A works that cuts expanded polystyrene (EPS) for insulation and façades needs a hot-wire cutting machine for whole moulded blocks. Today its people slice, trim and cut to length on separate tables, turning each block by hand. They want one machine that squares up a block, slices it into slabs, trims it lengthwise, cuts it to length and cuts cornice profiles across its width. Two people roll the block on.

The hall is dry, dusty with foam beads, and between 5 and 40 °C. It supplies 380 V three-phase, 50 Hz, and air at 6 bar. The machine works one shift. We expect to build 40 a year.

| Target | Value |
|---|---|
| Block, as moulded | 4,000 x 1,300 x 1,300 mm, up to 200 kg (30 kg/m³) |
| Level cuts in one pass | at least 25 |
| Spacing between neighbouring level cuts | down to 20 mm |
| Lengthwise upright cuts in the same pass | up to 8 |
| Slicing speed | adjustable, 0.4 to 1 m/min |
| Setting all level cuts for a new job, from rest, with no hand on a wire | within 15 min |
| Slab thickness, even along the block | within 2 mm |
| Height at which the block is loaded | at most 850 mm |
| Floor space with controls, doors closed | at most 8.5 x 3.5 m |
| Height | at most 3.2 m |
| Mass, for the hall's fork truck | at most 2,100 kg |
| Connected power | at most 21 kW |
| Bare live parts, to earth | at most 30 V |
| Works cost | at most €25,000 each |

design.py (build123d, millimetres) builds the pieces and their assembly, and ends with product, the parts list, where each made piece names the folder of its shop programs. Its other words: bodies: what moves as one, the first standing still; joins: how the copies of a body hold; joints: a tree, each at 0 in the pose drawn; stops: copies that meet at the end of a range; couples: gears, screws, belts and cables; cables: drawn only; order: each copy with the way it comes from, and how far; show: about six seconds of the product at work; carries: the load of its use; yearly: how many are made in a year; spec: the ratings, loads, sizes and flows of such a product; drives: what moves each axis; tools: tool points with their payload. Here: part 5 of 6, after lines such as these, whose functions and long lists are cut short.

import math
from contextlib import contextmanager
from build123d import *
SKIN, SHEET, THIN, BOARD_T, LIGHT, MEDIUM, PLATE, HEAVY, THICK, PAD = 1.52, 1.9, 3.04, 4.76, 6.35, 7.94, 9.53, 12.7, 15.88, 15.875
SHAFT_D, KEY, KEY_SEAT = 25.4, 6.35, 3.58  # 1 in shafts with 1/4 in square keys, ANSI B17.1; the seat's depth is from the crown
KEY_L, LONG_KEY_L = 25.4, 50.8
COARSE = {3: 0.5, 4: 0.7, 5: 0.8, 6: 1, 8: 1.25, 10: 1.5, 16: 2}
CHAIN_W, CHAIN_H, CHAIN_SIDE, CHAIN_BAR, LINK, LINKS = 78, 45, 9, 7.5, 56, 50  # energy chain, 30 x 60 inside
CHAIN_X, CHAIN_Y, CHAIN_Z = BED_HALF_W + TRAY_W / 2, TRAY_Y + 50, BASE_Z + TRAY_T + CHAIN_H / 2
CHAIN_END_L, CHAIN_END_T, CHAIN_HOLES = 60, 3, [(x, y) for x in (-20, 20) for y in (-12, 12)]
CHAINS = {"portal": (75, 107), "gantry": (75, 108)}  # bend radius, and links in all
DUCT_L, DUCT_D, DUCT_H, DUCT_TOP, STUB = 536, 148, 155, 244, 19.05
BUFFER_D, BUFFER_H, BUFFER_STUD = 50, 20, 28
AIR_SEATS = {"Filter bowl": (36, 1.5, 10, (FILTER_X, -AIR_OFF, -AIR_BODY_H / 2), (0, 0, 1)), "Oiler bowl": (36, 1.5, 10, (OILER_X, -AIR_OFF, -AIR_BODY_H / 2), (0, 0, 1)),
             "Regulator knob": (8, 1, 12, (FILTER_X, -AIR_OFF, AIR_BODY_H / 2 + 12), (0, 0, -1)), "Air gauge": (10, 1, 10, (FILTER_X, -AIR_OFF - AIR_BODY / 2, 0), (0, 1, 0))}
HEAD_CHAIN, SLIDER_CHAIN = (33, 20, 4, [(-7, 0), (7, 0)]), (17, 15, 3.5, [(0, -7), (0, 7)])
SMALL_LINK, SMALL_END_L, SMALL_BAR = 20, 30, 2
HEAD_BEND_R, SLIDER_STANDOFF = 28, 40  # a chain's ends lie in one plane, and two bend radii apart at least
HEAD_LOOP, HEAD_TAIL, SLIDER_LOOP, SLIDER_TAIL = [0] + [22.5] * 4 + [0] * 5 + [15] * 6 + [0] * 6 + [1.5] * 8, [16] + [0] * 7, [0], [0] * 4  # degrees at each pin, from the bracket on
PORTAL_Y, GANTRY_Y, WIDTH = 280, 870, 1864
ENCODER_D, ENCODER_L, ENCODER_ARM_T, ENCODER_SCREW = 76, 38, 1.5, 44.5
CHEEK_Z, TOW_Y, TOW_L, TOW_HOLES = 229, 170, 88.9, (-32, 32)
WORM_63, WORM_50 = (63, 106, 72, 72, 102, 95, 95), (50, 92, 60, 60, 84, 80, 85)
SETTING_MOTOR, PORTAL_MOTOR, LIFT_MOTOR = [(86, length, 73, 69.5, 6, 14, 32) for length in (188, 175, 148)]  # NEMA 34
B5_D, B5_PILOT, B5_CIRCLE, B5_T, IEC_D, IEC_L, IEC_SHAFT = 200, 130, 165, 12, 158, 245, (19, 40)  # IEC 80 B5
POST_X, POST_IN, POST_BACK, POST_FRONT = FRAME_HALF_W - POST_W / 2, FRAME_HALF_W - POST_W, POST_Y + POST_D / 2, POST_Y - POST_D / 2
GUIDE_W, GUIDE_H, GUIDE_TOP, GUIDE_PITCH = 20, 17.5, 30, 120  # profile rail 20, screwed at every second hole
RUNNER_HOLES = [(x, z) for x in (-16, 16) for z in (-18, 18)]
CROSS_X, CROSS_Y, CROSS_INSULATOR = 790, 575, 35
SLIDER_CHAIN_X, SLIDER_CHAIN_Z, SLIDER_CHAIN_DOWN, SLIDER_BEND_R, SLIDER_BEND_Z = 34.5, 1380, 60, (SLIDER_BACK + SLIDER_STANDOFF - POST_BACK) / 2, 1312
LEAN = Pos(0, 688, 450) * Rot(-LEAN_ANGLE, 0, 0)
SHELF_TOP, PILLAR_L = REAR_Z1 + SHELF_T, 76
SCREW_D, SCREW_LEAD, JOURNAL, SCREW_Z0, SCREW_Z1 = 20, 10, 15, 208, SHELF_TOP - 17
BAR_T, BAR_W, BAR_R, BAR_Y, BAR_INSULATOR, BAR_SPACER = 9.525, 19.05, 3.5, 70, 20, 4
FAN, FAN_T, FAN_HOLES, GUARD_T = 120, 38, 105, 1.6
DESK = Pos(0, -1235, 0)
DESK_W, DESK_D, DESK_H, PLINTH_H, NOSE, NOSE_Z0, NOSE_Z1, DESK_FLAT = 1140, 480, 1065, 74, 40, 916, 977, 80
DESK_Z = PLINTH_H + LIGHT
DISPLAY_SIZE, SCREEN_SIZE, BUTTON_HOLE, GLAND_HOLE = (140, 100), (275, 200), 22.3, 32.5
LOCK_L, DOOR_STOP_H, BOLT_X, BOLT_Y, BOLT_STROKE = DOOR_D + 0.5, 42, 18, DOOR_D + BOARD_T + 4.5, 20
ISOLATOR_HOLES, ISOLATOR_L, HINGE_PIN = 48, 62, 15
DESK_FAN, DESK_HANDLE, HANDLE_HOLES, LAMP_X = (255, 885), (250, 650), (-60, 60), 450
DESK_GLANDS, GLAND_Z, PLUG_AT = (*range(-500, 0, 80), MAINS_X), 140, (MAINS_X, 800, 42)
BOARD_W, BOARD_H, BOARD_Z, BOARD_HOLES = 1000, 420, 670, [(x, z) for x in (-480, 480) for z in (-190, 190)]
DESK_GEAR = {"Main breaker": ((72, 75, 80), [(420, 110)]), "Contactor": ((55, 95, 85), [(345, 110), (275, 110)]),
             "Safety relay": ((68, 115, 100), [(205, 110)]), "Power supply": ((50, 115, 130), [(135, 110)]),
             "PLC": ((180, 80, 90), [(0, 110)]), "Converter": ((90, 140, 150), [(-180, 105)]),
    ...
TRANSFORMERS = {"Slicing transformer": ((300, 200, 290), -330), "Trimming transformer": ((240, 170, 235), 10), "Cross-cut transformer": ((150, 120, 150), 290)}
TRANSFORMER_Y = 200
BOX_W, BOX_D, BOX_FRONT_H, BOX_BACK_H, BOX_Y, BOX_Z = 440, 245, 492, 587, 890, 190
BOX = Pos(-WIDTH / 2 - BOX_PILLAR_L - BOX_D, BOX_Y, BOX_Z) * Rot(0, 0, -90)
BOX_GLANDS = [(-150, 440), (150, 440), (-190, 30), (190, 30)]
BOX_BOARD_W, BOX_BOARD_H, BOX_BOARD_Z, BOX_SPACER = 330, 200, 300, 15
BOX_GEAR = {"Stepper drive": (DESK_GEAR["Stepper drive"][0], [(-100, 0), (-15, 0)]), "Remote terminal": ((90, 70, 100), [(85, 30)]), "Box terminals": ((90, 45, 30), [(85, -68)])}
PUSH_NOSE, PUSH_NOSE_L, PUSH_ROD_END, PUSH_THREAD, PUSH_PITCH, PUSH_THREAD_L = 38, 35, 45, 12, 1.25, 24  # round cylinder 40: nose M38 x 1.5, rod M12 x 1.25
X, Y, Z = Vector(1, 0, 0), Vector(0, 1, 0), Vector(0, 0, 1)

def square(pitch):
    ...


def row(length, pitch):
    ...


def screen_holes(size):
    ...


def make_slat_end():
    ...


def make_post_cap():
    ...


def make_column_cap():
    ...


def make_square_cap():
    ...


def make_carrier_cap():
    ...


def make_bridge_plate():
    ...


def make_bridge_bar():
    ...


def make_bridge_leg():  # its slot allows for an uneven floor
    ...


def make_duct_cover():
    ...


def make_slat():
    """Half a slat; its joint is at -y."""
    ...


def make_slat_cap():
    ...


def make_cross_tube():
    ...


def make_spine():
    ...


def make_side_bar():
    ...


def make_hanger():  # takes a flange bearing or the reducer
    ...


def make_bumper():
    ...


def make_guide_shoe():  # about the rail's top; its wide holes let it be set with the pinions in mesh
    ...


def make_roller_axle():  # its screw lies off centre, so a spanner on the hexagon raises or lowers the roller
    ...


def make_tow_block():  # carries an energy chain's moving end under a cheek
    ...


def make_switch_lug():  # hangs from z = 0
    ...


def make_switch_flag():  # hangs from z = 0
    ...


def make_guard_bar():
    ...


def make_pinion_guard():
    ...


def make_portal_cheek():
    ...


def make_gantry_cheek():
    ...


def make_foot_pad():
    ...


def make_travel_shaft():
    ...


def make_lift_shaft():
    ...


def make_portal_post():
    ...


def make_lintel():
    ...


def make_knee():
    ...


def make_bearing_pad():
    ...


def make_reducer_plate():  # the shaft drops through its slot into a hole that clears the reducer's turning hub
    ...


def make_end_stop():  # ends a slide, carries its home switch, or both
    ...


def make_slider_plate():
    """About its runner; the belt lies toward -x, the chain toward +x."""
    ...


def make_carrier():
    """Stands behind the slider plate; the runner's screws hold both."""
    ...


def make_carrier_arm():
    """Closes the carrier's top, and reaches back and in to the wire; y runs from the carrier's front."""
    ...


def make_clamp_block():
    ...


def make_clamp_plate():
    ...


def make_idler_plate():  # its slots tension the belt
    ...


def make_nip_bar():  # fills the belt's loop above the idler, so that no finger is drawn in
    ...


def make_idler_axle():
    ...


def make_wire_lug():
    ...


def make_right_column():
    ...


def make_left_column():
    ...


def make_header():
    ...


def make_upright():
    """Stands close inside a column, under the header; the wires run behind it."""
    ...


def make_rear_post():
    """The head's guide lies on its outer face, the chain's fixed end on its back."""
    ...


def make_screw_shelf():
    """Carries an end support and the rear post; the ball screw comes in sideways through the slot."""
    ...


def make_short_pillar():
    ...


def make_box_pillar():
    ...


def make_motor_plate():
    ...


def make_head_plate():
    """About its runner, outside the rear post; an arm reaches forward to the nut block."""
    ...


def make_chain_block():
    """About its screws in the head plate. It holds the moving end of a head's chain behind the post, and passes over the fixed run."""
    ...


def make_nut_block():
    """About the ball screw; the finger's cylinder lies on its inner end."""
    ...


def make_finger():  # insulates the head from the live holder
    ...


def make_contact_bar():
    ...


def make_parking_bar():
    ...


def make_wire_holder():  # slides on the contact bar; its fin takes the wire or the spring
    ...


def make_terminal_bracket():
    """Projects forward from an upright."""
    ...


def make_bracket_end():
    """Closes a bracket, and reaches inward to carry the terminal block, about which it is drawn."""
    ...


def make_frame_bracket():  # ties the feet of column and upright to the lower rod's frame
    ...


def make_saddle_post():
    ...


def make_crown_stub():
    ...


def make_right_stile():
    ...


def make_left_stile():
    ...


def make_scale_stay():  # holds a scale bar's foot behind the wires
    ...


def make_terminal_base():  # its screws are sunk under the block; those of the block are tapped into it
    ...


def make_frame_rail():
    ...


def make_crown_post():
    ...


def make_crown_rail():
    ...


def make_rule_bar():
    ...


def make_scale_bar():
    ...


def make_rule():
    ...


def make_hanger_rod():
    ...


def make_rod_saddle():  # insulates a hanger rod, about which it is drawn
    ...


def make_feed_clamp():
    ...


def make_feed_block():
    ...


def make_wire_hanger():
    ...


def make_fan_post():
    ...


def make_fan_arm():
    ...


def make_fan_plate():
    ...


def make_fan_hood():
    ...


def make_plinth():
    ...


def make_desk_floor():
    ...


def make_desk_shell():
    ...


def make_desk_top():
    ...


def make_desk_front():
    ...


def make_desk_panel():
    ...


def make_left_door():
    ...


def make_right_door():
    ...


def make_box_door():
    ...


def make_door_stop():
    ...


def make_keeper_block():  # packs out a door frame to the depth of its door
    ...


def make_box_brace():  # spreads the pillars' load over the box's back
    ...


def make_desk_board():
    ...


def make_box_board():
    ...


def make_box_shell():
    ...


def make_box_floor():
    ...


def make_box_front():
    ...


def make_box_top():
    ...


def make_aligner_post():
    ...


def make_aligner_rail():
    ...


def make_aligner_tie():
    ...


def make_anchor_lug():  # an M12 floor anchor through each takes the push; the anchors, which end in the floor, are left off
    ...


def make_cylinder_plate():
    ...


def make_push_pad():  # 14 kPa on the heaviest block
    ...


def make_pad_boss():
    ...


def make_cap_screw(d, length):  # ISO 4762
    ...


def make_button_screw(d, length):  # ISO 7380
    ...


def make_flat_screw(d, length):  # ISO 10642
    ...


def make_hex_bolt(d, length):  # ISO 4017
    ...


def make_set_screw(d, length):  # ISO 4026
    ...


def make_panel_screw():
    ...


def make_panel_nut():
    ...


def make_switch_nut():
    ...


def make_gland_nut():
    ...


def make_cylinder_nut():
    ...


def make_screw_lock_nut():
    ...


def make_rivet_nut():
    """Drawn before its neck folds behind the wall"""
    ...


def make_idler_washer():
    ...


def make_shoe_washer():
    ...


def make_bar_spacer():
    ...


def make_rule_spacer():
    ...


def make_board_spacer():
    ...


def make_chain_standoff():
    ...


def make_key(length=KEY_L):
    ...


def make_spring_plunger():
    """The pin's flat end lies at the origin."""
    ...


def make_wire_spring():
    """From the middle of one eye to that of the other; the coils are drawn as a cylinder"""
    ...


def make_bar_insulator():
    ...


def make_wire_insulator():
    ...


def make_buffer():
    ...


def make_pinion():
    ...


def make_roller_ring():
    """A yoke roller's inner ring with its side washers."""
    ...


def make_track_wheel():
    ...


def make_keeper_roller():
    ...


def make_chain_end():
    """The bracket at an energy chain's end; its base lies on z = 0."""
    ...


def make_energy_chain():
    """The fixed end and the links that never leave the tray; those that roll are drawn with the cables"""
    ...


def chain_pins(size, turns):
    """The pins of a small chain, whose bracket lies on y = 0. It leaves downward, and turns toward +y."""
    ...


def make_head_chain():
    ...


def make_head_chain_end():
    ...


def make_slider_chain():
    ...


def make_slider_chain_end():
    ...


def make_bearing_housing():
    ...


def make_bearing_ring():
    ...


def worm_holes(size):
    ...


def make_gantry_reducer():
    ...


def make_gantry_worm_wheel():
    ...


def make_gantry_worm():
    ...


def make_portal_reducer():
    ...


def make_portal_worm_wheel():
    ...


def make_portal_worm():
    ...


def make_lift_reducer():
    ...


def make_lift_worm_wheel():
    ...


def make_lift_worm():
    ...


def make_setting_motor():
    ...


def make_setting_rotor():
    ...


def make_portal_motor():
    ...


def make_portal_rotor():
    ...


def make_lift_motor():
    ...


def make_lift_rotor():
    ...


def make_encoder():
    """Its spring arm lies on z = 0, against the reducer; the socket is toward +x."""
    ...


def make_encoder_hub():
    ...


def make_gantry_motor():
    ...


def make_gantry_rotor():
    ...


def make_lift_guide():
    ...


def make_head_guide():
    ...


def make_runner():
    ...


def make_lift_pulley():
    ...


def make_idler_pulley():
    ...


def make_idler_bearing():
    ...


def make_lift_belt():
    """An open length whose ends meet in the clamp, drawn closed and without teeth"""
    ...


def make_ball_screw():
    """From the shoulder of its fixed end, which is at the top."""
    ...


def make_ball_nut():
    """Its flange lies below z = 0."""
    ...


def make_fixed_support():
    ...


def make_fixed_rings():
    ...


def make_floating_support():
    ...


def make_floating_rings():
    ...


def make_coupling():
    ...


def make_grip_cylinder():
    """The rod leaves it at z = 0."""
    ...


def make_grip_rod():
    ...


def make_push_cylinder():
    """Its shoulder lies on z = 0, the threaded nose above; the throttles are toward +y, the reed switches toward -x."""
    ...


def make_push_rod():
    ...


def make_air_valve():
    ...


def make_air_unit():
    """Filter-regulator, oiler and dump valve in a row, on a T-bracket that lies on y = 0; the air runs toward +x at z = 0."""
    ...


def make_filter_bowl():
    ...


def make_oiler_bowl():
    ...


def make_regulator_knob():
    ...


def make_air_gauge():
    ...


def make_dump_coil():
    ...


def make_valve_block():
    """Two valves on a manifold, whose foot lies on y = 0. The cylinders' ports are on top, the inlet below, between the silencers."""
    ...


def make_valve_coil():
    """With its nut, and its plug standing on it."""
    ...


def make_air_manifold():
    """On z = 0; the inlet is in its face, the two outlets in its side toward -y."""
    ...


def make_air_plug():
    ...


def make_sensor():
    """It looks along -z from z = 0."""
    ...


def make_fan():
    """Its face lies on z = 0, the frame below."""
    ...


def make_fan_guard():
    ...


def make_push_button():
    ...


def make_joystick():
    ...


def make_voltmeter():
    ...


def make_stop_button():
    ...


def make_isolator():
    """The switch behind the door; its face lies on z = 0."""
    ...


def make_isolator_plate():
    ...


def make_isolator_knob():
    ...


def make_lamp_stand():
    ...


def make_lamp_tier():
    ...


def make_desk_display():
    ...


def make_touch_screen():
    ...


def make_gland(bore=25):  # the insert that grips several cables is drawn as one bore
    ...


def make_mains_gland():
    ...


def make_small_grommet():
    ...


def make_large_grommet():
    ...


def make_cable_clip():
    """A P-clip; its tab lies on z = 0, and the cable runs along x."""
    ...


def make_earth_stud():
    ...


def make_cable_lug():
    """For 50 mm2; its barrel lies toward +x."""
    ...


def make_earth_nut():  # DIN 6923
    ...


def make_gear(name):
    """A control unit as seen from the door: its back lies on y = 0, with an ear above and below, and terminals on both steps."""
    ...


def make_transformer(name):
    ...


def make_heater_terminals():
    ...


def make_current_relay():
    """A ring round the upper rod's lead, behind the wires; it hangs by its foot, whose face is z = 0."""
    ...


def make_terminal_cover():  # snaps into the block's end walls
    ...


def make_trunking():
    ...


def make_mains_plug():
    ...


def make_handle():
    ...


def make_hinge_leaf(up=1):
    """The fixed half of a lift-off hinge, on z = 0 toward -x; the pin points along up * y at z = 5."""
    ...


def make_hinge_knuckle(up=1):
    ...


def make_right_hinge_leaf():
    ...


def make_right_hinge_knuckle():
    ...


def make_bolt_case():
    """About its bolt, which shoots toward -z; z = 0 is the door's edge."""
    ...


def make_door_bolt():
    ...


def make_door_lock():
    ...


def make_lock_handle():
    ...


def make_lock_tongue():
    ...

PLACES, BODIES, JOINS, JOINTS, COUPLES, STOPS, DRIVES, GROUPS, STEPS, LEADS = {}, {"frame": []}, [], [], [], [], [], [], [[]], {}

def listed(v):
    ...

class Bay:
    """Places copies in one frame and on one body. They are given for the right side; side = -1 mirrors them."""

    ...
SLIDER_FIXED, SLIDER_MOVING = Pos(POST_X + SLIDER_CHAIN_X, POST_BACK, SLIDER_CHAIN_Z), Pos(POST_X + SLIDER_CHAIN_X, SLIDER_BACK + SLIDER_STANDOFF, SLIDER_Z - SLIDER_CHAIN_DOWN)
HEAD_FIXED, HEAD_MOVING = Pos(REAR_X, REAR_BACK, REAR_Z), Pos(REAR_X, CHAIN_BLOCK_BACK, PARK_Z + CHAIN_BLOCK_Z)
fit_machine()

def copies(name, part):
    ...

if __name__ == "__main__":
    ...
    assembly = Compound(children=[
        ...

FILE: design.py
        *copies("Gantry chain", make_energy_chain()),  # Gantry chain
        *copies("Buffer", make_buffer()),  # Buffer
        *copies("Cross tube", make_cross_tube()),  # Cross tube
        *copies("Side bar", make_side_bar()),  # Side bar
        *copies("Spine", make_spine()),  # Spine
        *copies("Hanger", make_hanger()),  # Hanger
        *copies("Guard bar", make_guard_bar()),  # Guard bar
        *copies("Bumper", make_bumper()),  # Bumper
        *copies("Switch lug", make_switch_lug()),  # Switch lug
        *copies("Gap switch", make_sensor()),  # Gap switch
        *copies("Switch flag", make_switch_flag()),  # Switch flag
        *copies("Switch nut", make_switch_nut()),  # Switch nut
        *copies("Guide shoe", make_guide_shoe()),  # Guide shoe
        *copies("Shoe washer", make_shoe_washer()),  # Shoe washer
        *copies("Cap screw M5x20", make_cap_screw(5, 20)),  # Cap screw M5x20
        *copies("Portal reducer", make_portal_reducer()),  # Portal reducer
        *copies("Portal worm wheel", make_portal_worm_wheel()),  # Portal worm wheel
        *copies("Portal worm", make_portal_worm()),  # Portal worm
        *copies("Portal motor", make_portal_motor()),  # Portal motor
        *copies("Portal rotor", make_portal_rotor()),  # Portal rotor
        *copies("Cap screw M6x20", make_cap_screw(6, 20)),  # Cap screw M6x20
        *copies("Cap screw M8x25", make_cap_screw(8, 25)),  # Cap screw M8x25
        *copies("Travel shaft", make_travel_shaft()),  # Travel shaft
        *copies("Long key", make_key(LONG_KEY_L)),  # Long key
        *copies("Bearing housing", make_bearing_housing()),  # Bearing housing
        *copies("Bearing ring", make_bearing_ring()),  # Bearing ring
        *copies("Set screw M6x6", make_set_screw(6, 6)),  # Set screw M6x6
        *copies("Cap screw M10x25", make_cap_screw(10, 25)),  # Cap screw M10x25
        *copies("Key", make_key()),  # Key
        *copies("Pinion", make_pinion()),  # Pinion
        *copies("Set screw M6x8", make_set_screw(6, 8)),  # Set screw M6x8
        *copies("Pinion guard", make_pinion_guard()),  # Pinion guard
        *copies("Button screw M5x12", make_button_screw(5, 12)),  # Button screw M5x12
        *copies("Portal cheek", make_portal_cheek()),  # Portal cheek
        *copies("Roller axle", make_roller_axle()),  # Roller axle
        *copies("Cheek screw M10x25", make_button_screw(10, 25)),  # Cheek screw M10x25
        *copies("Wheel ring", make_roller_ring()),  # Wheel ring
        *copies("Track wheel", make_track_wheel()),  # Track wheel
        *copies("Roller washer", make_idler_washer()),  # Roller washer
        *copies("Cap screw M6x12", make_cap_screw(6, 12)),  # Cap screw M6x12
        *copies("Keeper ring", make_roller_ring()),  # Keeper ring
        *copies("Keeper roller", make_keeper_roller()),  # Keeper roller
        *copies("Proximity switch", make_sensor()),  # Proximity switch
        *copies("Tow block", make_tow_block()),  # Tow block
        *copies("Flat screw M6x30", make_flat_screw(6, 30)),  # Flat screw M6x30
        *copies("Chain end", make_chain_end()),  # Chain end
        *copies("Gantry reducer", make_gantry_reducer()),  # Gantry reducer
        *copies("Gantry worm wheel", make_gantry_worm_wheel()),  # Gantry worm wheel
        *copies("Gantry worm", make_gantry_worm()),  # Gantry worm
        *copies("Gantry motor", make_gantry_motor()),  # Gantry motor
        *copies("Gantry rotor", make_gantry_rotor()),  # Gantry rotor
        *copies("Hex bolt M10x25", make_hex_bolt(10, 25)),  # Hex bolt M10x25
        *copies("Encoder", make_encoder()),  # Encoder
        *copies("Encoder hub", make_encoder_hub()),  # Encoder hub
        *copies("Cap screw M8x12", make_cap_screw(8, 12)),  # Cap screw M8x12
        *copies("Gantry cheek", make_gantry_cheek()),  # Gantry cheek
        *copies("Box pillar", make_box_pillar()),  # Box pillar
        *copies("Lintel", make_lintel()),  # Lintel
        *copies("Reducer plate", make_reducer_plate()),  # Reducer plate
        *copies("Portal post", make_portal_post()),  # Portal post
        *copies("Knee", make_knee()),  # Knee
        *copies("Post cap", make_post_cap()),  # Post cap
        *copies("Foot pad", make_foot_pad()),  # Foot pad
        *copies("Bearing pad", make_bearing_pad()),  # Bearing pad
        *copies("End stop", make_end_stop()),  # End stop
        *copies("Small grommet", make_small_grommet()),  # Small grommet
        *copies("Large grommet", make_large_grommet()),  # Large grommet
        *copies("Lift shaft", make_lift_shaft()),  # Lift shaft
        *copies("Lift reducer", make_lift_reducer()),  # Lift reducer
        *copies("Lift worm wheel", make_lift_worm_wheel()),  # Lift worm wheel
        *copies("Lift worm", make_lift_worm()),  # Lift worm
        *copies("Lift motor", make_lift_motor()),  # Lift motor
        *copies("Lift rotor", make_lift_rotor()),  # Lift rotor
        *copies("Lift pulley", make_lift_pulley()),  # Lift pulley
        *copies("Cap screw M8x20", make_cap_screw(8, 20)),  # Cap screw M8x20
        *copies("Idler plate", make_idler_plate()),  # Idler plate
        *copies("Idler axle", make_idler_axle()),  # Idler axle
        *copies("Nip bar", make_nip_bar()),  # Nip bar
        *copies("Cap screw M5x12", make_cap_screw(5, 12)),  # Cap screw M5x12

        *copies("Idler bearing", make_idler_bearing()),  # Idler bearing
        *copies("Idler pulley", make_idler_pulley()),  # Idler pulley
        *copies("Idler washer", make_idler_washer()),  # Idler washer
        *copies("Lift belt", make_lift_belt()),  # Lift belt
        *copies("Lift guide", make_lift_guide()),  # Lift guide
        *copies("Lift runner", make_runner()),  # Lift runner
        *copies("Cap screw M5x16", make_cap_screw(5, 16)),  # Cap screw M5x16
        *copies("Slider chain", make_slider_chain()),  # Slider chain
        *copies("Slider plate", make_slider_plate()),  # Slider plate
        *copies("Carrier", make_carrier()),  # Carrier
        *copies("Carrier cap", make_carrier_cap()),  # Carrier cap
        *copies("Carrier arm", make_carrier_arm()),  # Carrier arm
        *copies("Clamp block", make_clamp_block()),  # Clamp block
        *copies("Clamp plate", make_clamp_plate()),  # Clamp plate
        *copies("Cap screw M5x50", make_cap_screw(5, 50)),  # Cap screw M5x50
        *copies("Chain standoff", make_chain_standoff()),  # Chain standoff
        *copies("Slider chain end", make_slider_chain_end()),  # Slider chain end
        *copies("Wire insulator", make_wire_insulator()),  # Wire insulator
        *copies("Wire lug", make_wire_lug()),  # Wire lug
        *copies("Wire spring", make_wire_spring()),  # Wire spring
        *copies("Trunking", make_trunking()),  # Trunking
        *copies("Header", make_header()),  # Header
        *copies("Right column", make_right_column()),  # Right column
        *copies("Column cap", make_column_cap()),  # Column cap
        *copies("Upright", make_upright()),  # Upright
        *copies("Scale stay", make_scale_stay()),  # Scale stay
        *copies("Terminal bracket", make_terminal_bracket()),  # Terminal bracket
        *copies("Bracket end", make_bracket_end()),  # Bracket end
        *copies("Frame bracket", make_frame_bracket()),  # Frame bracket
        *copies("Saddle post", make_saddle_post()),  # Saddle post
        *copies("Crown stub", make_crown_stub()),  # Crown stub
        *copies("Right stile", make_right_stile()),  # Right stile
        *copies("Square cap", make_square_cap()),  # Square cap
        *copies("Screw shelf", make_screw_shelf()),  # Screw shelf
        *copies("Rear post", make_rear_post()),  # Rear post
        *copies("Fan arm", make_fan_arm()),  # Fan arm
        *copies("Fan post", make_fan_post()),  # Fan post
        *copies("Left column", make_left_column()),  # Left column
        *copies("Left stile", make_left_stile()),  # Left stile
        *copies("Frame rail", make_frame_rail()),  # Frame rail
        *copies("Crown post", make_crown_post()),  # Crown post
        *copies("Crown rail", make_crown_rail()),  # Crown rail
        *copies("Bar insulator", make_bar_insulator()),  # Bar insulator
        *copies("Bar spacer", make_bar_spacer()),  # Bar spacer
        *copies("Contact bar", make_contact_bar()),  # Contact bar
        *copies("Parking bar", make_parking_bar()),  # Parking bar
        *copies("Flat screw M5x20", make_flat_screw(5, 20)),  # Flat screw M5x20
        *copies("Wire holder", make_wire_holder()),  # Wire holder
        *copies("Spring plunger", make_spring_plunger()),  # Spring plunger
        *copies("Cable lug", make_cable_lug()),  # Cable lug
        *copies("Short pillar", make_short_pillar()),  # Short pillar
        *copies("Head guide", make_head_guide()),  # Head guide
        *copies("Head runner", make_runner()),  # Head runner
        *copies("Ball screw", make_ball_screw()),  # Ball screw
        *copies("Ball nut", make_ball_nut()),  # Ball nut
        *copies("Nut block", make_nut_block()),  # Nut block
        *copies("Grip cylinder", make_grip_cylinder()),  # Grip cylinder
        *copies("Grip rod", make_grip_rod()),  # Grip rod
        *copies("Finger", make_finger()),  # Finger
        *copies("Cap screw M4x35", make_cap_screw(4, 35)),  # Cap screw M4x35
        *copies("Fixed support", make_fixed_support()),  # Fixed support
        *copies("Fixed rings", make_fixed_rings()),  # Fixed rings
        *copies("Cap screw M5x25", make_cap_screw(5, 25)),  # Cap screw M5x25
        *copies("Screw lock nut", make_screw_lock_nut()),  # Screw lock nut
        *copies("Floating support", make_floating_support()),  # Floating support
        *copies("Floating rings", make_floating_rings()),  # Floating rings
        *copies("Head plate", make_head_plate()),  # Head plate
        *copies("Chain block", make_chain_block()),  # Chain block
        *copies("Air valve", make_air_valve()),  # Air valve
        *copies("Cap screw M4x30", make_cap_screw(4, 30)),  # Cap screw M4x30
        *copies("Head chain", make_head_chain()),  # Head chain
        *copies("Head chain end", make_head_chain_end()),  # Head chain end
        *copies("Coupling", make_coupling()),  # Coupling
        *copies("Motor plate", make_motor_plate()),  # Motor plate
        *copies("Setting motor", make_setting_motor()),  # Setting motor
        *copies("Setting rotor", make_setting_rotor()),  # Setting rotor
        *copies("Cap screw M6x30", make_cap_screw(6, 30)),  # Cap screw M6x30
        *copies("Set screw M5x10", make_set_screw(5, 10)),  # Set screw M5x10
        *copies("Scale bar", make_scale_bar()),  # Scale bar
        *copies("Rule", make_rule()),  # Rule
        *copies("Cap screw M4x8", make_cap_screw(4, 8)),  # Cap screw M4x8
        *copies("Terminal base", make_terminal_base()),  # Terminal base
        *copies("Heater terminals", make_heater_terminals()),  # Heater terminals
        *copies("Terminal cover", make_terminal_cover()),  # Terminal cover
        *copies("Fan plate", make_fan_plate()),  # Fan plate
        *copies("Fan", make_fan()),  # Fan
        *copies("Fan guard", make_fan_guard()),  # Fan guard
        *copies("Button screw M4x12", make_button_screw(4, 12)),  # Button screw M4x12
        *copies("Air manifold", make_air_manifold()),  # Air manifold
        *copies("Cap screw M4x25", make_cap_screw(4, 25)),  # Cap screw M4x25
        *copies("Rule spacer", make_rule_spacer()),  # Rule spacer
        *copies("Rule bar", make_rule_bar()),  # Rule bar
        *copies("Cap screw M5x40", make_cap_screw(5, 40)),  # Cap screw M5x40
        *copies("Hanger rod", make_hanger_rod()),  # Hanger rod
        *copies("Feed clamp", make_feed_clamp()),  # Feed clamp
        *copies("Wire hanger", make_wire_hanger()),  # Wire hanger
        *copies("Rod saddle", make_rod_saddle()),  # Rod saddle
        *copies("Cap screw M6x10", make_cap_screw(6, 10)),  # Cap screw M6x10
        *copies("Feed block", make_feed_block()),  # Feed block
        *copies("Current relay", make_current_relay()),  # Current relay
        *copies("Cap screw M4x12", make_cap_screw(4, 12)),  # Cap screw M4x12
        *copies("Fan hood", make_fan_hood()),  # Fan hood
        *copies("Slat", make_slat()),  # Slat
        *copies("Slat end", make_slat_end()),  # Slat end
        *copies("Rivet nut", make_rivet_nut()),  # Rivet nut
        *copies("Slat cap", make_slat_cap()),  # Slat cap
        *copies("Flat screw M5x30", make_flat_screw(5, 30)),  # Flat screw M5x30
        *copies("Cap screw M8x16", make_cap_screw(8, 16)),  # Cap screw M8x16
        *copies("Duct cover", make_duct_cover()),  # Duct cover
        *copies("Air unit", make_air_unit()),  # Air unit
        *copies("Filter bowl", make_filter_bowl()),  # Filter bowl
        *copies("Oiler bowl", make_oiler_bowl()),  # Oiler bowl
        *copies("Regulator knob", make_regulator_knob()),  # Regulator knob
        *copies("Air gauge", make_air_gauge()),  # Air gauge
        *copies("Dump coil", make_dump_coil()),  # Dump coil
        *copies("Cap screw M4x10", make_cap_screw(4, 10)),  # Cap screw M4x10
        *copies("Valve block", make_valve_block()),  # Valve block
        *copies("Valve coil", make_valve_coil()),  # Valve coil
        *copies("Air plug", make_air_plug()),  # Air plug
        *copies("Box floor", make_box_floor()),  # Box floor
        *copies("Box shell", make_box_shell()),  # Box shell
        *copies("Door stop", make_door_stop()),  # Door stop
        *copies("Box brace", make_box_brace()),  # Box brace
        *copies("Box front", make_box_front()),  # Box front
        *copies("Keeper block", make_keeper_block()),  # Keeper block
        *copies("Box top", make_box_top()),  # Box top
        *copies("Touch screen", make_touch_screen()),  # Touch screen
        *copies("Button screw M4x6", make_button_screw(4, 6)),  # Button screw M4x6
        *copies("Push button", make_push_button()),  # Push button
        *copies("Panel nut", make_panel_nut()),  # Panel nut
        *copies("Stop button", make_stop_button()),  # Stop button
        *copies("Gland", make_gland()),  # Gland
        *copies("Gland nut", make_gland_nut()),  # Gland nut
        *copies("Board spacer", make_board_spacer()),  # Board spacer
        *copies("Box board", make_box_board()),  # Box board
        *copies("Stepper drive", make_gear("Stepper drive")),  # Stepper drive
        *copies("Remote terminal", make_gear("Remote terminal")),  # Remote terminal
        *copies("Box terminals", make_gear("Box terminals")),  # Box terminals
        *copies("Box door", make_box_door()),  # Box door
        *copies("Door lock", make_door_lock()),  # Door lock
        *copies("Lock handle", make_lock_handle()),  # Lock handle
        *copies("Lock tongue", make_lock_tongue()),  # Lock tongue
        *copies("Hinge leaf", make_hinge_leaf()),  # Hinge leaf
        *copies("Hinge knuckle", make_hinge_knuckle()),  # Hinge knuckle
        *copies("Plinth", make_plinth()),  # Plinth
        *copies("Desk floor", make_desk_floor()),  # Desk floor
        *copies("Desk shell", make_desk_shell()),  # Desk shell
        *copies("Desk front", make_desk_front()),  # Desk front
        *copies("Desk top", make_desk_top()),  # Desk top
        *copies("Mains gland", make_mains_gland()),  # Mains gland
        *copies("Slicing transformer", make_transformer("Slicing transformer")),  # Slicing transformer
        *copies("Trimming transformer", make_transformer("Trimming transformer")),  # Trimming transformer
        *copies("Cross-cut transformer", make_transformer("Cross-cut transformer")),  # Cross-cut transformer
        *copies("Handle", make_handle()),  # Handle
        *copies("Lamp stand", make_lamp_stand()),  # Lamp stand
        *copies("Green lamp", make_lamp_tier()),  # Green lamp
        *copies("Amber lamp", make_lamp_tier()),  # Amber lamp
        *copies("Red lamp", make_lamp_tier()),  # Red lamp
        *copies("Button screw M6x12", make_button_screw(6, 12)),  # Button screw M6x12
        *copies("Desk board", make_desk_board()),  # Desk board
        *copies("Main breaker", make_gear("Main breaker")),  # Main breaker
        *copies("Contactor", make_gear("Contactor")),  # Contactor
        *copies("Safety relay", make_gear("Safety relay")),  # Safety relay
        *copies("Power supply", make_gear("Power supply")),  # Power supply
        *copies("PLC", make_gear("PLC")),  # PLC
        *copies("Converter", make_gear("Converter")),  # Converter
        *copies("Heat regulator", make_gear("Heat regulator")),  # Heat regulator
        *copies("Terminal row", make_gear("Terminal row")),  # Terminal row
        *copies("Branch breakers", make_gear("Branch breakers")),  # Branch breakers
        *copies("Mains terminals", make_gear("Mains terminals")),  # Mains terminals
        *copies("Heater fuses", make_gear("Heater fuses")),  # Heater fuses
        *copies("Earth-fault relay", make_gear("Earth-fault relay")),  # Earth-fault relay
        *copies("Desk panel", make_desk_panel()),  # Desk panel
        *copies("Desk display", make_desk_display()),  # Desk display
        *copies("Voltmeter", make_voltmeter()),  # Voltmeter
        *copies("Joystick", make_joystick()),  # Joystick
        *copies("Panel screw", make_panel_screw()),  # Panel screw
        *copies("Right door", make_right_door()),  # Right door
        *copies("Right hinge leaf", make_right_hinge_leaf()),  # Right hinge leaf
        *copies("Right hinge knuckle", make_right_hinge_knuckle()),  # Right hinge knuckle
        *copies("Bolt case", make_bolt_case()),  # Bolt case
        *copies("Door bolt", make_door_bolt()),  # Door bolt
        *copies("Left door", make_left_door()),  # Left door
        *copies("Clip stud", make_earth_stud()),  # Clip stud
        *copies("Cable clip", make_cable_clip()),  # Cable clip
        *copies("Clip nut", make_earth_nut()),  # Clip nut
        *copies("Isolator", make_isolator()),  # Isolator
        *copies("Isolator plate", make_isolator_plate()),  # Isolator plate
        *copies("Isolator knob", make_isolator_knob()),  # Isolator knob
        *copies("Button screw M4x20", make_button_screw(4, 20)),  # Button screw M4x20
        *copies("Mains plug", make_mains_plug()),  # Mains plug
        *copies("Aligner rail", make_aligner_rail()),  # Aligner rail
        *copies("Aligner tie", make_aligner_tie()),  # Aligner tie
        *copies("Anchor lug", make_anchor_lug()),  # Anchor lug
        *copies("Aligner post", make_aligner_post()),  # Aligner post
        *copies("Cylinder plate", make_cylinder_plate()),  # Cylinder plate
        *copies("Push cylinder", make_push_cylinder()),  # Push cylinder
        *copies("Push rod", make_push_rod()),  # Push rod
        *copies("Cylinder nut", make_cylinder_nut()),  # Cylinder nut
        *copies("Pad boss", make_pad_boss()),  # Pad boss
        *copies("Push pad", make_push_pad()),  # Push pad
        *copies("Bridge plate", make_bridge_plate()),  # Bridge plate
        *copies("Bridge bar", make_bridge_bar()),  # Bridge bar
        *copies("Bridge leg", make_bridge_leg()),  # Bridge leg
    ])


# ================================================================ product
BLUE, RED, GREY, YELLOW = "#174596 paint", "#9a1f24 paint", "#a4a79e paint", "#dfb022 paint"
STEEL, SHEET_STEEL = "mild steel S235", "steel DC01"


def made(material, finish, *names):
    return {name: {"folder": name.lower().replace(" ", "_"), "material": material, "finish": finish} for name in names}


def thread(d, start, end, male=False, pitch=None):
    return {"male": male, "d": d, "pitch": pitch or COARSE[d], "from": list(start), "to": list(end)}


def tapped(d, points, way, depth):
    return [thread(d, p, Vector(p) + way * depth) for p in points]


def outside(d, z0, z1, pitch=None):
    return [thread(d, (0, 0, z0), (0, 0, z1), True, pitch)]


def inside(d, z0, z1, pitch=None):
    return [thread(d, (0, 0, z0), (0, 0, z1), False, pitch)]


def air_thread(piece, male=True):
    d, pitch, length, at, way = AIR_SEATS[piece]
    return [thread(d, at, Vector(at) + Vector(way) * (length + 2 * (not male)), male, pitch)]


def unit(name, *parts):
    """A bought unit; each part is (piece, material, finish, grams) and its threads, if it has any."""
    return {piece: {"bought": name, "material": material, "finish": finish, "grams": grams, **({"threads": threads[0]} if threads else {})} for piece, material, finish, grams, *threads in parts}


def reducer(title, name, size, motor, grams):
    centres, width, face = size[0], size[1], size[5]
    screw, pitch = (motor[4], motor[3]) if motor else (10, B5_CIRCLE / math.sqrt(2))
    threads = tapped(screw, [(centres + a, face, b) for a, b in square(pitch)], -Y, 12) + [t for s in (1, -1) for t in tapped(8, [(x, y, s * width / 2) for x, y in worm_holes(size)], Z * -s, 14)]
    return unit(name, (title + " reducer", "aluminium", "#4a4f57 paint", 0.5 * grams, threads), (title + " worm wheel", "bronze", "bronze", 0.35 * grams), (title + " worm", "steel", "bright steel", 0.15 * grams))


def motor_unit(title, name, finish, grams):
    return unit(name, (title + " motor", "steel", finish, 0.75 * grams), (title + " rotor", "steel", "bright steel", 0.25 * grams))


STANDARDS = {"Cap screw": ("ISO4762", "black steel"), "Button screw": ("ISO7380", "stainless steel"), "Cheek screw": ("ISO7380", "#6f1519 paint"),
             "Flat screw": ("ISO10642", "black steel"), "Hex bolt": ("ISO4017", "zinc steel"), "Set screw": ("ISO4026", "black steel")}
BARREL, RUNNER_THREADS = outside(22, 0, -18, 1), tapped(5, [(x, GUIDE_TOP, z) for x, z in RUNNER_HOLES], -Y, 8)
GRUB = lambda z, r: tapped(6, [(-r, 0, z)], X, r - SHAFT_D / 2)
GEAR_NAMES = {"Mains terminals": ("mains terminals 5-pole 63 A under a finger-safe cover", 260), "Heater fuses": ("fuse holder, six poles: 125, 40 and 6 A in pairs", 1100),
              "Earth-fault relay": ("earth-fault relay 30 mA, 24 V", 250), "Main breaker": ("circuit breaker 4-pole 40 A", 500), "Contactor": ("contactor 3-pole 40 A, coil 24 V", 600), "Safety relay": ("safety relay, two stop inputs of two channels, four safe outputs, 24 V", 420),
              "Power supply": ("power supply 24 V 10 A", 900), "PLC": ("motion PLC 24 V with EtherCAT, Ethernet, 32 inputs, 16 outputs and an encoder input", 650), "Converter": ("frequency converter 0.75 kW 380 V with safe torque off", 1500),
              "Stepper drive": ("closed-loop stepper drive 220 V 8 A with EtherCAT and an output for a 24 V brake", 1400), "Heat regulator": ("digital thyristor regulator 380 V 25 A with wire-break alarm", 1900),
              "Branch breakers": ("row of miniature circuit breakers, 2 to 20 A", 1400),
              "Terminal row": ("row of terminals with earth bar", 900), "Box terminals": ("short row of terminals with earth bar", 200), "Remote terminal": ("remote terminal 24 V with EtherCAT, 16 inputs, 8 outputs", 300)}

PIECES = {
    **made(STEEL, BLUE, "Lower chord", "Upper chord", "Strut", "Tie", "Corner post", "End sill", "Outer leg", "Inner leg", "End beam", "Table arm", "Inner beam", "Corner cap", "Beam cap",
           "Foot lug", "Limit dog", "Cable tray", "Duct stub", "Duct rest", "Slat", "Slat end", "Boss", "Cross tube", "Spine", "Side bar", "Hanger", "Bumper", "Foot pad",
           "Portal post", "Post cap", "Lintel", "Knee", "Bearing pad", "Reducer plate", "End stop", "Slider plate", "Idler plate", "Idler axle",
           "Right column", "Left column", "Column cap", "Header", "Rear post", "Screw shelf", "Frame bracket", "Right stile", "Left stile", "Upright", "Scale stay", "Saddle post", "Crown stub",
           "Terminal bracket", "Bracket end", "Carrier", "Carrier cap", "Carrier arm",
           "Guard bar", "Nip bar", "Square cap", "Frame rail", "Crown post", "Crown rail", "Fan post", "Fan arm", "Duct rail", "Duct post", "Switch lug", "Tow block", "Bridge stay"),
    **made(STEEL, RED, "Portal cheek", "Gantry cheek"),
    **made(STEEL, YELLOW, "Aligner post", "Aligner rail", "Aligner tie", "Cylinder plate", "Anchor lug", "Bridge plate", "Bridge bar", "Bridge leg"),
    **made(STEEL, GREY, "Desk floor", "Door stop", "Keeper block", "Box brace"),
    **made(STEEL, "#85888d paint", "Push pad", "Pad boss"),
    **made(SHEET_STEEL, BLUE, "Pinion guard"),
    **made(STEEL, "zinc steel", "Clamp plate", "Short pillar", "Box pillar", "Motor plate", "Desk board", "Box board"),
    **made("steel C45", "bright steel", "Track rail", "Travel shaft", "Lift shaft", "Roller axle"),
    **made(SHEET_STEEL, GREY, "Plinth", "Desk shell", "Desk top", "Desk front", "Desk panel", "Left door", "Right door", "Box shell", "Box floor", "Box front", "Box top", "Box door"),
    **made("stainless steel 304", "stainless steel", "Hanger rod", "Rule", "Fan plate", "Fan hood"),
    **made("aluminium 6061-T6", "aluminium", "Clamp block", "Head plate", "Nut block", "Chain block", "Rule bar", "Scale bar", "Feed clamp", "Feed block"),
    **made("aluminium 5052-H32", "aluminium", "Duct cover"),
    **made("copper", "copper", "Contact bar", "Parking bar"),
    **made("brass C360", "brass", "Wire holder", "Wire hanger"),
    **made("brass C260", "brass", "Wire lug"),
    **made("phenolic laminate", "#22262e plastic", "Rod saddle"),
    **made("phenolic laminate", "#8a4a30 plastic", "Terminal base"),
    **made("acetal (POM)", "white plastic", "Finger"),
    **made("acetal (POM)", "black plastic", "Guide shoe"),
    **made("pine", "#b9ad98 paint", "Slat cap"),
    **made(STEEL, BLUE, "Switch flag"),
    **{name: {"bought": f"{standard} {name.split()[-1]}", "finish": finish} for name in PLACES for kind, (standard, finish) in STANDARDS.items() if name.startswith(kind)},
    "Panel screw": {"bought": "TAPPING 4.2x9.5"},
    "Foot nut": {"bought": "ISO4032 M16"},
    **unit("ring nut M22 x 1", ("Panel nut", "PA6", "black plastic", 3, inside(22, 0, 6, 1))),
    **unit("cylinder nut M38 x 1.5", ("Cylinder nut", "steel", "zinc steel", 44, inside(PUSH_NOSE, 0, 8, 1.5))),
    **unit("lock nut M12 x 1", ("Switch nut", "brass", "nickel", 4, inside(12, 0, 4, 1))),
    **unit("gland nut M32 x 1.5", ("Gland nut", "PA6", "black plastic", 4, inside(32, 0, 5, 1.5))),
    **unit("bearing lock nut M15 x 1", ("Screw lock nut", "steel", "black steel", 18, inside(JOURNAL, 0, 10, 1))),
    **unit("large washer M6, 18 x 1.6", ("Idler washer", "steel", "zinc steel", 3)),
    **unit("large washer M6, 18 x 1.6, hardened", ("Roller washer", "steel", "black steel", 3)),
    **unit("large washer M5, 15 x 1.2", ("Shoe washer", "steel", "zinc steel", 1.5)),
    **unit("spacer sleeve 10 x 5.3 x 4", ("Bar spacer", "brass", "brass", 2)),
    **unit("spacer sleeve 10 x 5.3 x 30", ("Rule spacer", "aluminium", "aluminium", 5)),
    **unit("hexagon standoff M4 x 15", ("Board spacer", "brass", "brass", 4, inside(4, 0, BOX_SPACER))),
    **unit("hexagon standoff M4 x 40, male and female", ("Chain standoff", "steel", "zinc steel", 13, outside(4, 0, -8) + inside(4, SLIDER_STANDOFF, SLIDER_STANDOFF - 9))),
    **unit("parallel key 1/4 x 1/4 x 1 in", ("Key", "steel", "bright steel", 8)),
    **unit("parallel key 1/4 x 1/4 x 2 in", ("Long key", "steel", "bright steel", 16)),
    **unit("spring plunger M6 x 14 with a flat pin, 28 N, with locking patch", ("Spring plunger", "stainless steel", "stainless steel", 2, outside(6, 1, 15))),
    **unit("extension spring 11 x 0.9, 36 coils, free length 42, 11 N at 80", ("Wire spring", "spring steel", "nickel", 6)),  # carries its wire's current; 8 N are left when the wire is hot
    **unit("standoff insulator M5 x 20, 660 V", ("Bar insulator", "bakelite", "#8a2a1c plastic", 12, outside(5, 0, -6) + inside(5, BAR_INSULATOR, BAR_INSULATOR - 12))),
    **unit("standoff insulator M5 x 35, 660 V", ("Wire insulator", "bakelite", "#8a2a1c plastic", 20, outside(5, 0, -6) + inside(5, CROSS_INSULATOR, CROSS_INSULATOR - 12))),
    **unit("levelling foot M16 x 100, 15 kN", ("Levelling foot", "steel", "zinc steel", 340, outside(16, 22, 100))),
    **unit("rubber buffer 50 x 20, stud M10", ("Buffer", "rubber", "black rubber", 90, outside(10, 0, -BUFFER_STUD))),
    **unit("blind rivet nut M5, reduced head, sheet 0.5-3, steel", ("Rivet nut", "steel", "zinc steel", 2, inside(5, -6.5, -12))),
    **unit("rack and pinion set, module 2, 30 teeth, rack 24 x 24 in butted lengths", ("Rack", "steel C45", "grey steel", 23000), ("Pinion", "steel C45", "black steel", 460, GRUB(6, 22.5))),
    **unit("yoke track roller NUTR 1542, 15 x 42 x 19", ("Wheel ring", "bearing steel", "bright steel", 35), ("Track wheel", "bearing steel", "bright steel", 125)),
    **unit("yoke track roller NATR 15 PP, 15 x 35 x 19", ("Keeper ring", "bearing steel", "bright steel", 35), ("Keeper roller", "bearing steel", "bright steel", 70)),
    **unit("energy chain 30 x 60, radius 75, 108 links of 56, 6.05 m, with fixed end", ("Gantry chain", "PA6-GF30", "black plastic", 6560)),
    **unit("energy chain 30 x 60, radius 75, 107 links of 56, 5.99 m, with fixed end", ("Portal chain", "PA6-GF30", "black plastic", 6500)),
    **unit("fixed end for energy chain 15 x 25, with 1 link of 20", ("Head chain", "PA6-GF30", "black plastic", 15)),
    **unit("energy chain 15 x 25, radius 28, 57 links of 20, with pivoting moving end", ("Head chain end", "PA6-GF30", "black plastic", 295)),
    **unit("fixed end for energy chain 10 x 10, with 1 link of 20", ("Slider chain", "PA6-GF30", "black plastic", 7)),
    **unit("energy chain 10 x 10, radius 38, 44 links of 20, with moving end", ("Slider chain end", "PA6-GF30", "black plastic", 118)),
    **unit("moving end for energy chain 30 x 60, with strain relief", ("Chain end", "PA6-GF30", "black plastic", 80)),
    **unit("hollow-shaft encoder 76, bore 1 in, 2500 lines, 24 V", ("Encoder", "aluminium", "#2c2f33 paint", 300), ("Encoder hub", "stainless steel", "stainless steel", 250, GRUB(ENCODER_SCREW, 19))),
    **unit("flanged ball bearing unit UCF205-16, sealed", ("Bearing housing", "cast iron", "#20386b paint", 660), ("Bearing ring", "bearing steel", "bright steel", 170, GRUB(31.5, 17))),
    **reducer("Gantry", "worm reducer 063, 100:1, hollow shaft 1 in, input IEC 80 B5, 118 N m, with slip clutch", WORM_63, None, 6200),
    **reducer("Portal", "worm reducer 063, 10:1, hollow shaft 1 in, input NEMA 34, 130 N m", WORM_63, PORTAL_MOTOR, 6000),
    **reducer("Lift", "worm reducer 050, 30:1, hollow shaft 1 in, input NEMA 34, 84 N m", WORM_50, LIFT_MOTOR, 3500),
    **motor_unit("Gantry", "IEC induction motor 80 B5, 0.75 kW, 1400 rpm, 380 V", "#3a4250 paint", 10500),
    **motor_unit("Portal", "closed-loop stepper motor 86, 12 N m, 6 A, encoder 1000 lines", "black paint", 5600),
    **motor_unit("Lift", "closed-loop stepper motor 86, 4.5 N m, 6 A, encoder 1000 lines, spring-closed brake 24 V 4 N m", "black paint", 3500),
    **motor_unit("Setting", "closed-loop stepper motor 86, 8.5 N m, 6 A, encoder 1000 lines, spring-closed brake 24 V 4 N m", "black paint", 5100),
    **unit("profile rail and carriage 20, standard, 1560 long, 17.8 kN", ("Lift guide", "bearing steel", "ground steel", 3450), ("Lift runner", "bearing steel", "ground steel", 300, RUNNER_THREADS)),
    **unit("profile rail and carriage 20, standard, 1900 long, 17.8 kN", ("Head guide", "bearing steel", "ground steel", 4200), ("Head runner", "bearing steel", "ground steel", 300, RUNNER_THREADS)),
    **unit("timing pulley HTD 5M, 36 teeth, 25 mm belt, bore 1 in, keyway", ("Lift pulley", "aluminium", "aluminium", 200, GRUB(-22, 21))),
    **unit("toothed idler HTD 5M, 36 teeth, with two ball bearings 6002", ("Idler pulley", "aluminium", "aluminium", 150), ("Idler bearing", "bearing steel", "bright steel", 70)),
    "Lift belt": {"bought": "timing belt HTD 5M, 25 wide, polyurethane with steel cords, open length 3760", "material": "rubber", "finish": "light grey rubber", "grams": 450, "flexible": True},
    **unit("ball screw and nut 20 x 10, thread 1980 long, 11 kN", ("Ball screw", "bearing steel", "bright steel", 4700, outside(JOURNAL, 32, 44, 1)), ("Ball nut", "bearing steel", "grey steel", 380)),
    **unit("fixed end support FK15, paired angular contact bearings", ("Fixed support", "steel", "black steel", 280), ("Fixed rings", "bearing steel", "bright steel", 70)),
    **unit("floating end support FF15, ball bearing 6002", ("Floating support", "steel", "black steel", 170), ("Floating rings", "bearing steel", "bright steel", 40)),
    **unit("beam coupling 36 x 40, bores 12 and 14, 10 N m", ("Coupling", "aluminium", "aluminium", 95, tapped(5, [(-18, 0, -11)], X, 12) + tapped(5, [(-18, 0, 11)], X, 11))),
    **unit("free-mount air cylinder 20 x 10 with two reed switches, 188 N at 6 bar", ("Grip cylinder", "aluminium", "aluminium", 130), ("Grip rod", "stainless steel", "chrome", 30, outside(6, 5, 17))),
    **unit("round air cylinder 40 x 350 with two throttles and two reed switches, 754 N at 6 bar", ("Push cylinder", "stainless steel", "stainless steel", 1000, outside(PUSH_NOSE, 0, PUSH_NOSE_L, 1.5)),
           ("Push rod", "stainless steel", "chrome", 780, outside(PUSH_THREAD, PUSH_ROD_END, PUSH_ROD_END + PUSH_THREAD_L, PUSH_PITCH))),
    **unit("solenoid valve 5/2, 24 V 3 W", ("Air valve", "aluminium", "#e4e4e0 paint", 200)),
    **unit("air filter, regulator and oiler with gauge and dump valve 24 V, 10 bar", ("Air unit", "aluminium", "#d4d6d6 paint", 820, [t for piece in AIR_SEATS for t in air_thread(piece, False)]),
           ("Filter bowl", "PC", "#c3c6c0 plastic", 90, air_thread("Filter bowl")), ("Oiler bowl", "PC", "#c3c6c0 plastic", 80, air_thread("Oiler bowl")),
           ("Regulator knob", "POM", "black plastic", 20, air_thread("Regulator knob")), ("Air gauge", "steel", "black paint", 60, air_thread("Air gauge")), ("Dump coil", "PA6", "black plastic", 60)),
    **unit("two solenoid valves 5/2, 24 V 3 W, on a manifold with silencers", ("Valve block", "aluminium", "#e4e4e0 paint", 560), ("Valve coil", "PA6", "black plastic", 80)),
    **unit("push-in manifold, one port of 8 and two of 6", ("Air manifold", "aluminium", "aluminium", 65)),
    **unit("quick coupling plug DN 7.2 for hose 10", ("Air plug", "brass", "nickel", 30)),
    **unit("inductive proximity switch M12, 24 V, 4 mm on all metals", ("Proximity switch", "brass", "nickel", 30, outside(12, 0, 50, 1))),
    **unit("photoelectric switch M12 with background suppression, 24 V, range 120", ("Gap switch", "brass", "nickel", 30, outside(12, 0, 50, 1))),  # set to 115
    **unit("mains axial fan 120 x 120 x 38, 220 V 20 W", ("Fan", "aluminium", "black paint", 520, tapped(4, [(x, y, 0) for x, y in square(FAN_HOLES)], -Z, FAN_T))),
    **unit("wire fan guard 120", ("Fan guard", "steel", "chrome", 35)),
    **unit("push button 22 mm, 24 V", ("Push button", "stainless steel", "stainless steel", 35, BARREL)),
    **unit("joystick switch 22 mm, 24 V", ("Joystick", "PA6", "black plastic", 70, BARREL)),
    **unit("panel voltmeter 22 mm, 20 to 500 V", ("Voltmeter", "PC", "#6a1018 plastic", 25, BARREL)),
    **unit("emergency stop button 22 mm, two break contacts", ("Stop button", "PA6", "red plastic", 60, BARREL)),
    **unit("main isolator switch 4-pole 40 A, 380 V, for door mounting", ("Isolator", "PA6", "#55595e plastic", 260, tapped(4, [(x, y, 0) for x, y in square(ISOLATOR_HOLES)], -Z, 11))),
    **unit("red and yellow handle for the main isolator", ("Isolator plate", "PA6", "#d9a21b plastic", 50), ("Isolator knob", "PA6", "#9c1620 plastic", 30)),
    **unit("tower lamp 50, three colours and buzzer, 24 V 3 W", ("Lamp stand", "ABS", "#d8dada plastic", 220, BARREL), ("Green lamp", "PC", "#1fa35c plastic", 45), ("Amber lamp", "PC", "#d9801a plastic", 45), ("Red lamp", "PC", "#c0202a plastic", 45)),
    **unit("text display 4 in, 24 V 3 W", ("Desk display", "ABS", "black plastic", 260, tapped(4, [(x, y, 0) for x, y in screen_holes(DISPLAY_SIZE)], Z, 6))),
    **unit("touch screen 10 in with Ethernet, 24 V 8 W", ("Touch screen", "ABS", "#3a3230 plastic", 1100, tapped(4, [(x, y, 0) for x, y in screen_holes(SCREEN_SIZE)], Z, 6))),
    **unit("rubber grommet for a hole of 11", ("Small grommet", "rubber", "black rubber", 0.5)),
    **unit("rubber grommet for a hole of 25", ("Large grommet", "rubber", "black rubber", 2)),
    **unit("P-clip 14 for M6", ("Cable clip", "PA6", "white plastic", 2)),
    **unit("weld stud M6 x 16 with flange", ("Clip stud", "steel", GREY, 6, outside(6, 3, 16))),
    **unit("flange nut M6, DIN 6923", ("Clip nut", "steel", "zinc steel", 3, inside(6, 0, 6))),
    **unit("earth weld stud M6 x 16 with flange", ("Earth stud", "steel", "copper", 6, outside(6, 3, 16))),
    **unit("ring terminal M6, 6 mm2", ("Ring terminal", "copper", "nickel", 2)),
    **unit("bare ring terminal 50 mm2, M8", ("Cable lug", "copper", "nickel", 16)),
    **unit("serrated flange lock nut M6, DIN 6923", ("Earth nut", "steel", "zinc steel", 3, inside(6, 0, 6))),
    **unit("cable gland M32 for a cord of 13 to 21", ("Mains gland", "PA6", "black plastic", 25, outside(32, 0, -12, 1.5))),
    **unit("cable gland M32 with an insert for its cables", ("Gland", "PA6", "black plastic", 25, outside(32, 0, -12, 1.5))),
    **{piece: {"bought": name, "material": "PC V0", "finish": "#55595e plastic", "grams": grams} for piece, (name, grams) in GEAR_NAMES.items()},
    **unit("transformer 380 to 48 V with centre tap, 6 kVA", ("Slicing transformer", "steel", "#3c3f44 paint", 58000)),
    **unit("transformer 380 to 48 V with centre tap, 3 kVA", ("Trimming transformer", "steel", "#3c3f44 paint", 31000)),
    **unit("transformer 380 to 48 V with centre tap, 0.5 kVA", ("Cross-cut transformer", "steel", "#3c3f44 paint", 8000)),
    **unit("terminal block, three ways, 200 A", ("Heater terminals", "PA6", "white plastic", 260)),
    **unit("ring current relay, 1 to 50 A, bore 16, contact 24 V, with foot", ("Current relay", "ABS", "#5c6068 plastic", 220)),
    **unit("snap-on cover for three ways of 200 A", ("Terminal cover", "PC", "clear", 8)),
    **unit("mains plug CEE 63 A, five poles, 380 V and 220 V to neutral", ("Mains plug", "PA6", "#b3242a plastic", 650)),
    **unit("self-adhesive cable trunking 40 x 40", ("Trunking", "PVC", "#dcdcd6 plastic", 560)),
    **unit("bow handle 120", ("Handle", "stainless steel", "dark grey steel", 110, tapped(5, [(x, 0, 0) for x in HANDLE_HOLES], Z, 12))),
    **unit("weld-on lift-off hinge 60, left", ("Hinge leaf", "steel", GREY, 32), ("Hinge knuckle", "steel", GREY, 24)),
    **unit("weld-on lift-off hinge 60, right", ("Right hinge leaf", "steel", GREY, 32), ("Right hinge knuckle", "steel", GREY, 24)),
    **unit("weld-on spring bolt 8, stroke 20", ("Bolt case", "steel", GREY, 90), ("Door bolt", "steel", "zinc steel", 60)),
    **unit("cabinet lock with handle", ("Door lock", "zinc", "chrome", 110, outside(22, 0, -LOCK_L, 1)), ("Lock handle", "zinc", "chrome", 60, inside(6, -LOCK_L - 0.1, 9.9 - LOCK_L))),
    **unit("tongue for cabinet lock", ("Lock tongue", "steel", "zinc steel", 28)),
}

# ================================================================ cables and hoses
# Rails
#   380 V, three phases, neutral and earth, 32 A (21 kW): plug, covered mains terminals, isolator, main breaker; then one contactor for the heat and one for the drives;
#   a branch breaker for each regulator, the converter, the stepper drives, the fans and the power supply
#   slicing, up to 32 wires, 122 A, by two cables of 50 mm2; trimming, up to 10 wires, 38 A, by two of 10 mm2; cross-cut, 1 wire, 3.8 A, by two of 4 mm2
#   each secondary's centre is earthed through the earth-fault relay: bare parts stand at 24 V, and a wire that touches the frame drops the heat.
#   The heat is off while a holder passes between contact bar and parking bar
#   220 V, phase to neutral, 10 A: stepper drives, behind the drives' contactor, and fans
#   24 V, 10 A from the power supply: PLC, relays, remote terminal, screens, lamp, encoder, switches, valves and brakes
# Drives; the PLC moves them together, over one EtherCAT line through the desk's stepper drives, the left chain, the remote terminal and the box's drives
#   gantry motor, 2 A: converter, by a screened 4 x 1.5 mm2 in the left chain; the encoder on its travel shaft, 0.02 mm a count, closes the loop in the PLC
#   portal motor and lift motor, 6 A, with encoders: stepper drives in the desk, by hybrid cables in the right chain
#   setting motors, 6 A, with encoders: stepper drives in the side box, by hybrid cables through the left fan post
#   brakes of the lift and setting motors: each by its own drive and hybrid cable, so it closes when the drives' contactor drops
#   fingers: valves on the heads, from the remote terminal; pushers: a valve each on the front end beam, from the PLC
# Inputs
#   gantry and head switches, the fingers' reed switches, box buttons, and the ring relay that reports a broken vertical wire: remote terminal; portal, gap and lift switches, the pushers' reed switches, desk buttons: PLC
#   the touch screen takes its 24 V at the remote terminal, and has its own Ethernet cable to the PLC, in the left chain
#   no carriage moves until both pushers are back, and the gap switch stops either carriage before it meets the other
#   each stop button has its own two-channel cable to the safety relay, which drops both contactors, the converter's torque and the dump valve
# Earth: from the plug to the desk's bar, and on to studs on both cabinets, their doors, the panel, the bed and both carriages
# The links of an energy chain that roll are drawn as its two side bands
CABLES = []
BLACK, PALE, WIRING, HOSE, EARTH = "black rubber", "#d5d8d2 plastic", "#30343c plastic", "#8fb4d8 plastic", "#8aa83a plastic"

FLOOR, IN_DESK, IN_BOX, ON_GANTRY, LEANING, ON_PORTAL = Bay(), Bay(DESK), Bay(BOX, "gantry"), Bay(body="gantry"), Bay(LEAN, "gantry"), Bay(body="portal")
TOWED = {"portal": (1, PORTAL_Y, 0.135), "gantry": (-1, GANTRY_Y, 0.15)}  # side, home, and how steeply the chain's upper run sinks onto the lower
TOW_Z, LAYER = CHEEK_Z - STUB - CHAIN_H / 2, CHAIN_H / 4 - CHAIN_BAR / 2


def via(bay, *points, reach=None):
    """Corners of a route; reach is how far their rounding runs along each leg, where that is not five diameters."""
    return [(bay.body, Vector(bay.point(*p)), reach) for p in points]


def cable(d, finish, route, sag=0):
    """Straight runs between the route's corners, which are rounded; where it passes from body to body, it sags."""
    through = []
    for n, ((body, a, after), (next_body, b, before)) in enumerate(zip(route, route[1:])):
        way, first, last = (b - a).normalized(), n == 0, n == len(route) - 2
        bend = min(5 * d, (b - a).length * (0.8 if first or last else 0.45))
        start, end, droop = a + way * (after or bend) * (not first), b - way * (before or bend) * (not last), Z * sag * (body != next_body)
        through.append([body, listed(start), listed(way - droop)])
        if (end - start).length > 0.1:
            through.append([next_body, listed(end), listed(way + droop)])
    CABLES.append({"d": d, "finish": finish, "through": through})


def on_pin(bay, bracket, pin, lane, layer, reach=None):
    return via(bay, (bracket * pin * Pos(lane, layer, 0)).position, reach=reach)


def head_span(side, lane, layer):
    """Through a head's chain, from the link under its fixed end, round the loop and up."""
    return ([point for pin in chain_pins(HEAD_CHAIN, HEAD_LOOP)[1::2] for point in on_pin(side, HEAD_FIXED, pin, lane, layer)]
            + on_pin(side.on(side.named("head")), HEAD_MOVING, chain_pins(HEAD_CHAIN, HEAD_TAIL)[-1], lane, -layer))


def head_bars(side, lane, layer):
    """The cross bars in a head chain's loop, as one strand that winds from band to band"""
    pins = chain_pins(HEAD_CHAIN, HEAD_LOOP)[1:-2]
    return ([point for n, pin in enumerate(pins) for way in (1, -1) for point in on_pin(side, HEAD_FIXED, pin, way * (-1) ** n * lane, layer, SMALL_BAR)]
            + head_span(side, lane, layer)[-2:])


def slider_span(side, lane, layer):
    """Through a slider's chain, from the link under its fixed end, round the bend and up."""
    x, y, r = POST_X + SLIDER_CHAIN_X + lane, POST_BACK + SLIDER_CHAIN[1] / 2 + SLIDER_BEND_R, SLIDER_BEND_R - layer
    return (on_pin(side, SLIDER_FIXED, chain_pins(SLIDER_CHAIN, SLIDER_LOOP)[-1], lane, layer) + via(side, *[(x, y + way * r, SLIDER_BEND_Z - r) for way in (-1, 1)], reach=r)
            + on_pin(side.on("lift"), SLIDER_MOVING, chain_pins(SLIDER_CHAIN, SLIDER_TAIL)[-1], lane, -layer))


def terminal(name, n=0, end=1, pin=0, bay=IN_DESK, out=0):
    """From a terminal of a control unit, upper or lower, out to where the wiring runs."""
    gear, back, z0 = (DESK_GEAR, DESK_D - SKIN - PILLAR_L, BOARD_Z) if bay is IN_DESK else (BOX_GEAR, BOX_D - SKIN - BOX_SPACER, BOX_BOARD_Z)
    (w, d, h), places = gear[name]
    pins = row(w + 20, max(12, w / 8))
    x, z = places[n][0] + pins[pin % len(pins)], z0 + places[n][1] + end * 0.4 * h
    return via(bay, (x, back - BOARD_T - 0.7 * d, z), (x, back - 165 - 4 * (pin % 5) - out, z))


def winding(name, at):
    """From a transformer's terminal: 1 is the primary, 0 and -1 are the secondary's ends, and its centre lies between them."""
    (w, _, h), x = TRANSFORMERS[name]
    return via(IN_DESK, *[(x + at * w / 5, TRANSFORMER_Y, DESK_Z + h + up) for up in (0, 100)])


def fused(name, pole, d):
    """Lays a secondary's lead to its fuse, and gives the way on from there."""
    pin = 2 * list(TRANSFORMERS).index(name) + pole
    cable(d, WIRING, winding(name, pole - 1) + terminal("Heater fuses", 0, 1, pin, out=70)[::-1])
    return terminal("Heater fuses", 0, -1, pin, out=20)


def behind(bay, face, depth=42):
    """From the back of a panel fitting, into its cabinet."""
    return via(bay, *[(face * Pos(0, 0, -z)).position for z in (depth, depth + 30)])


def desk_gland(n, dx=0, dz=0):
    """Down behind the transformers, and out."""
    x, y = DESK_GLANDS[n] + dx, DESK_D - 130 - 2 * dz
    return via(IN_DESK, (x, y, 430), (x, y, GLAND_Z + dz), (x, DESK_D + 130, GLAND_Z + dz))


def box_gland(n, dx=0, dz=0):
    return via(IN_BOX, *[(BOX_GLANDS[n][0] + dx, y, BOX_GLANDS[n][1] + dz) for y in (BOX_D - 110, BOX_D + 82)])


def into_duct(x, side, lane, layer, d):
    """Over the floor at x and up into the duct. In a bundle, lane is outward from the middle, and layer upward."""
    return via(FLOOR, (x, -480, d / 2), (x, -140 - lane, d / 2), (x + 20 * side, -130 - lane, 135 + layer))


def round_corner(side, lane, layer):
    return via(Bay(side=side), (850, -130 - lane, 135 + layer), (1010 + lane, -100 - lane, 15 + layer), (1030 + lane, 70, 15 + layer), reach=70)


def rolling(name, lane, layer):
    """Round the bend of a carriage's energy chain, and back to its moving end."""
    (side, home, _), (r, links), x = TOWED[name], CHAINS[name], CHAIN_X + lane
    y = (links * LINK - math.pi * r + CHAIN_Y + home + TOW_Y + CHAIN_END_L) / 2  # where the bend begins
    return (via(Bay(side=side), *[(x, y + r - layer, CHAIN_Z + r + way * (r - layer)) for way in (-1, 1)], reach=r - layer)
            + via(Bay(body=name, side=side), (x, home + TOW_Y + CHAIN_END_L / 2, TOW_Z - layer), reach=10))
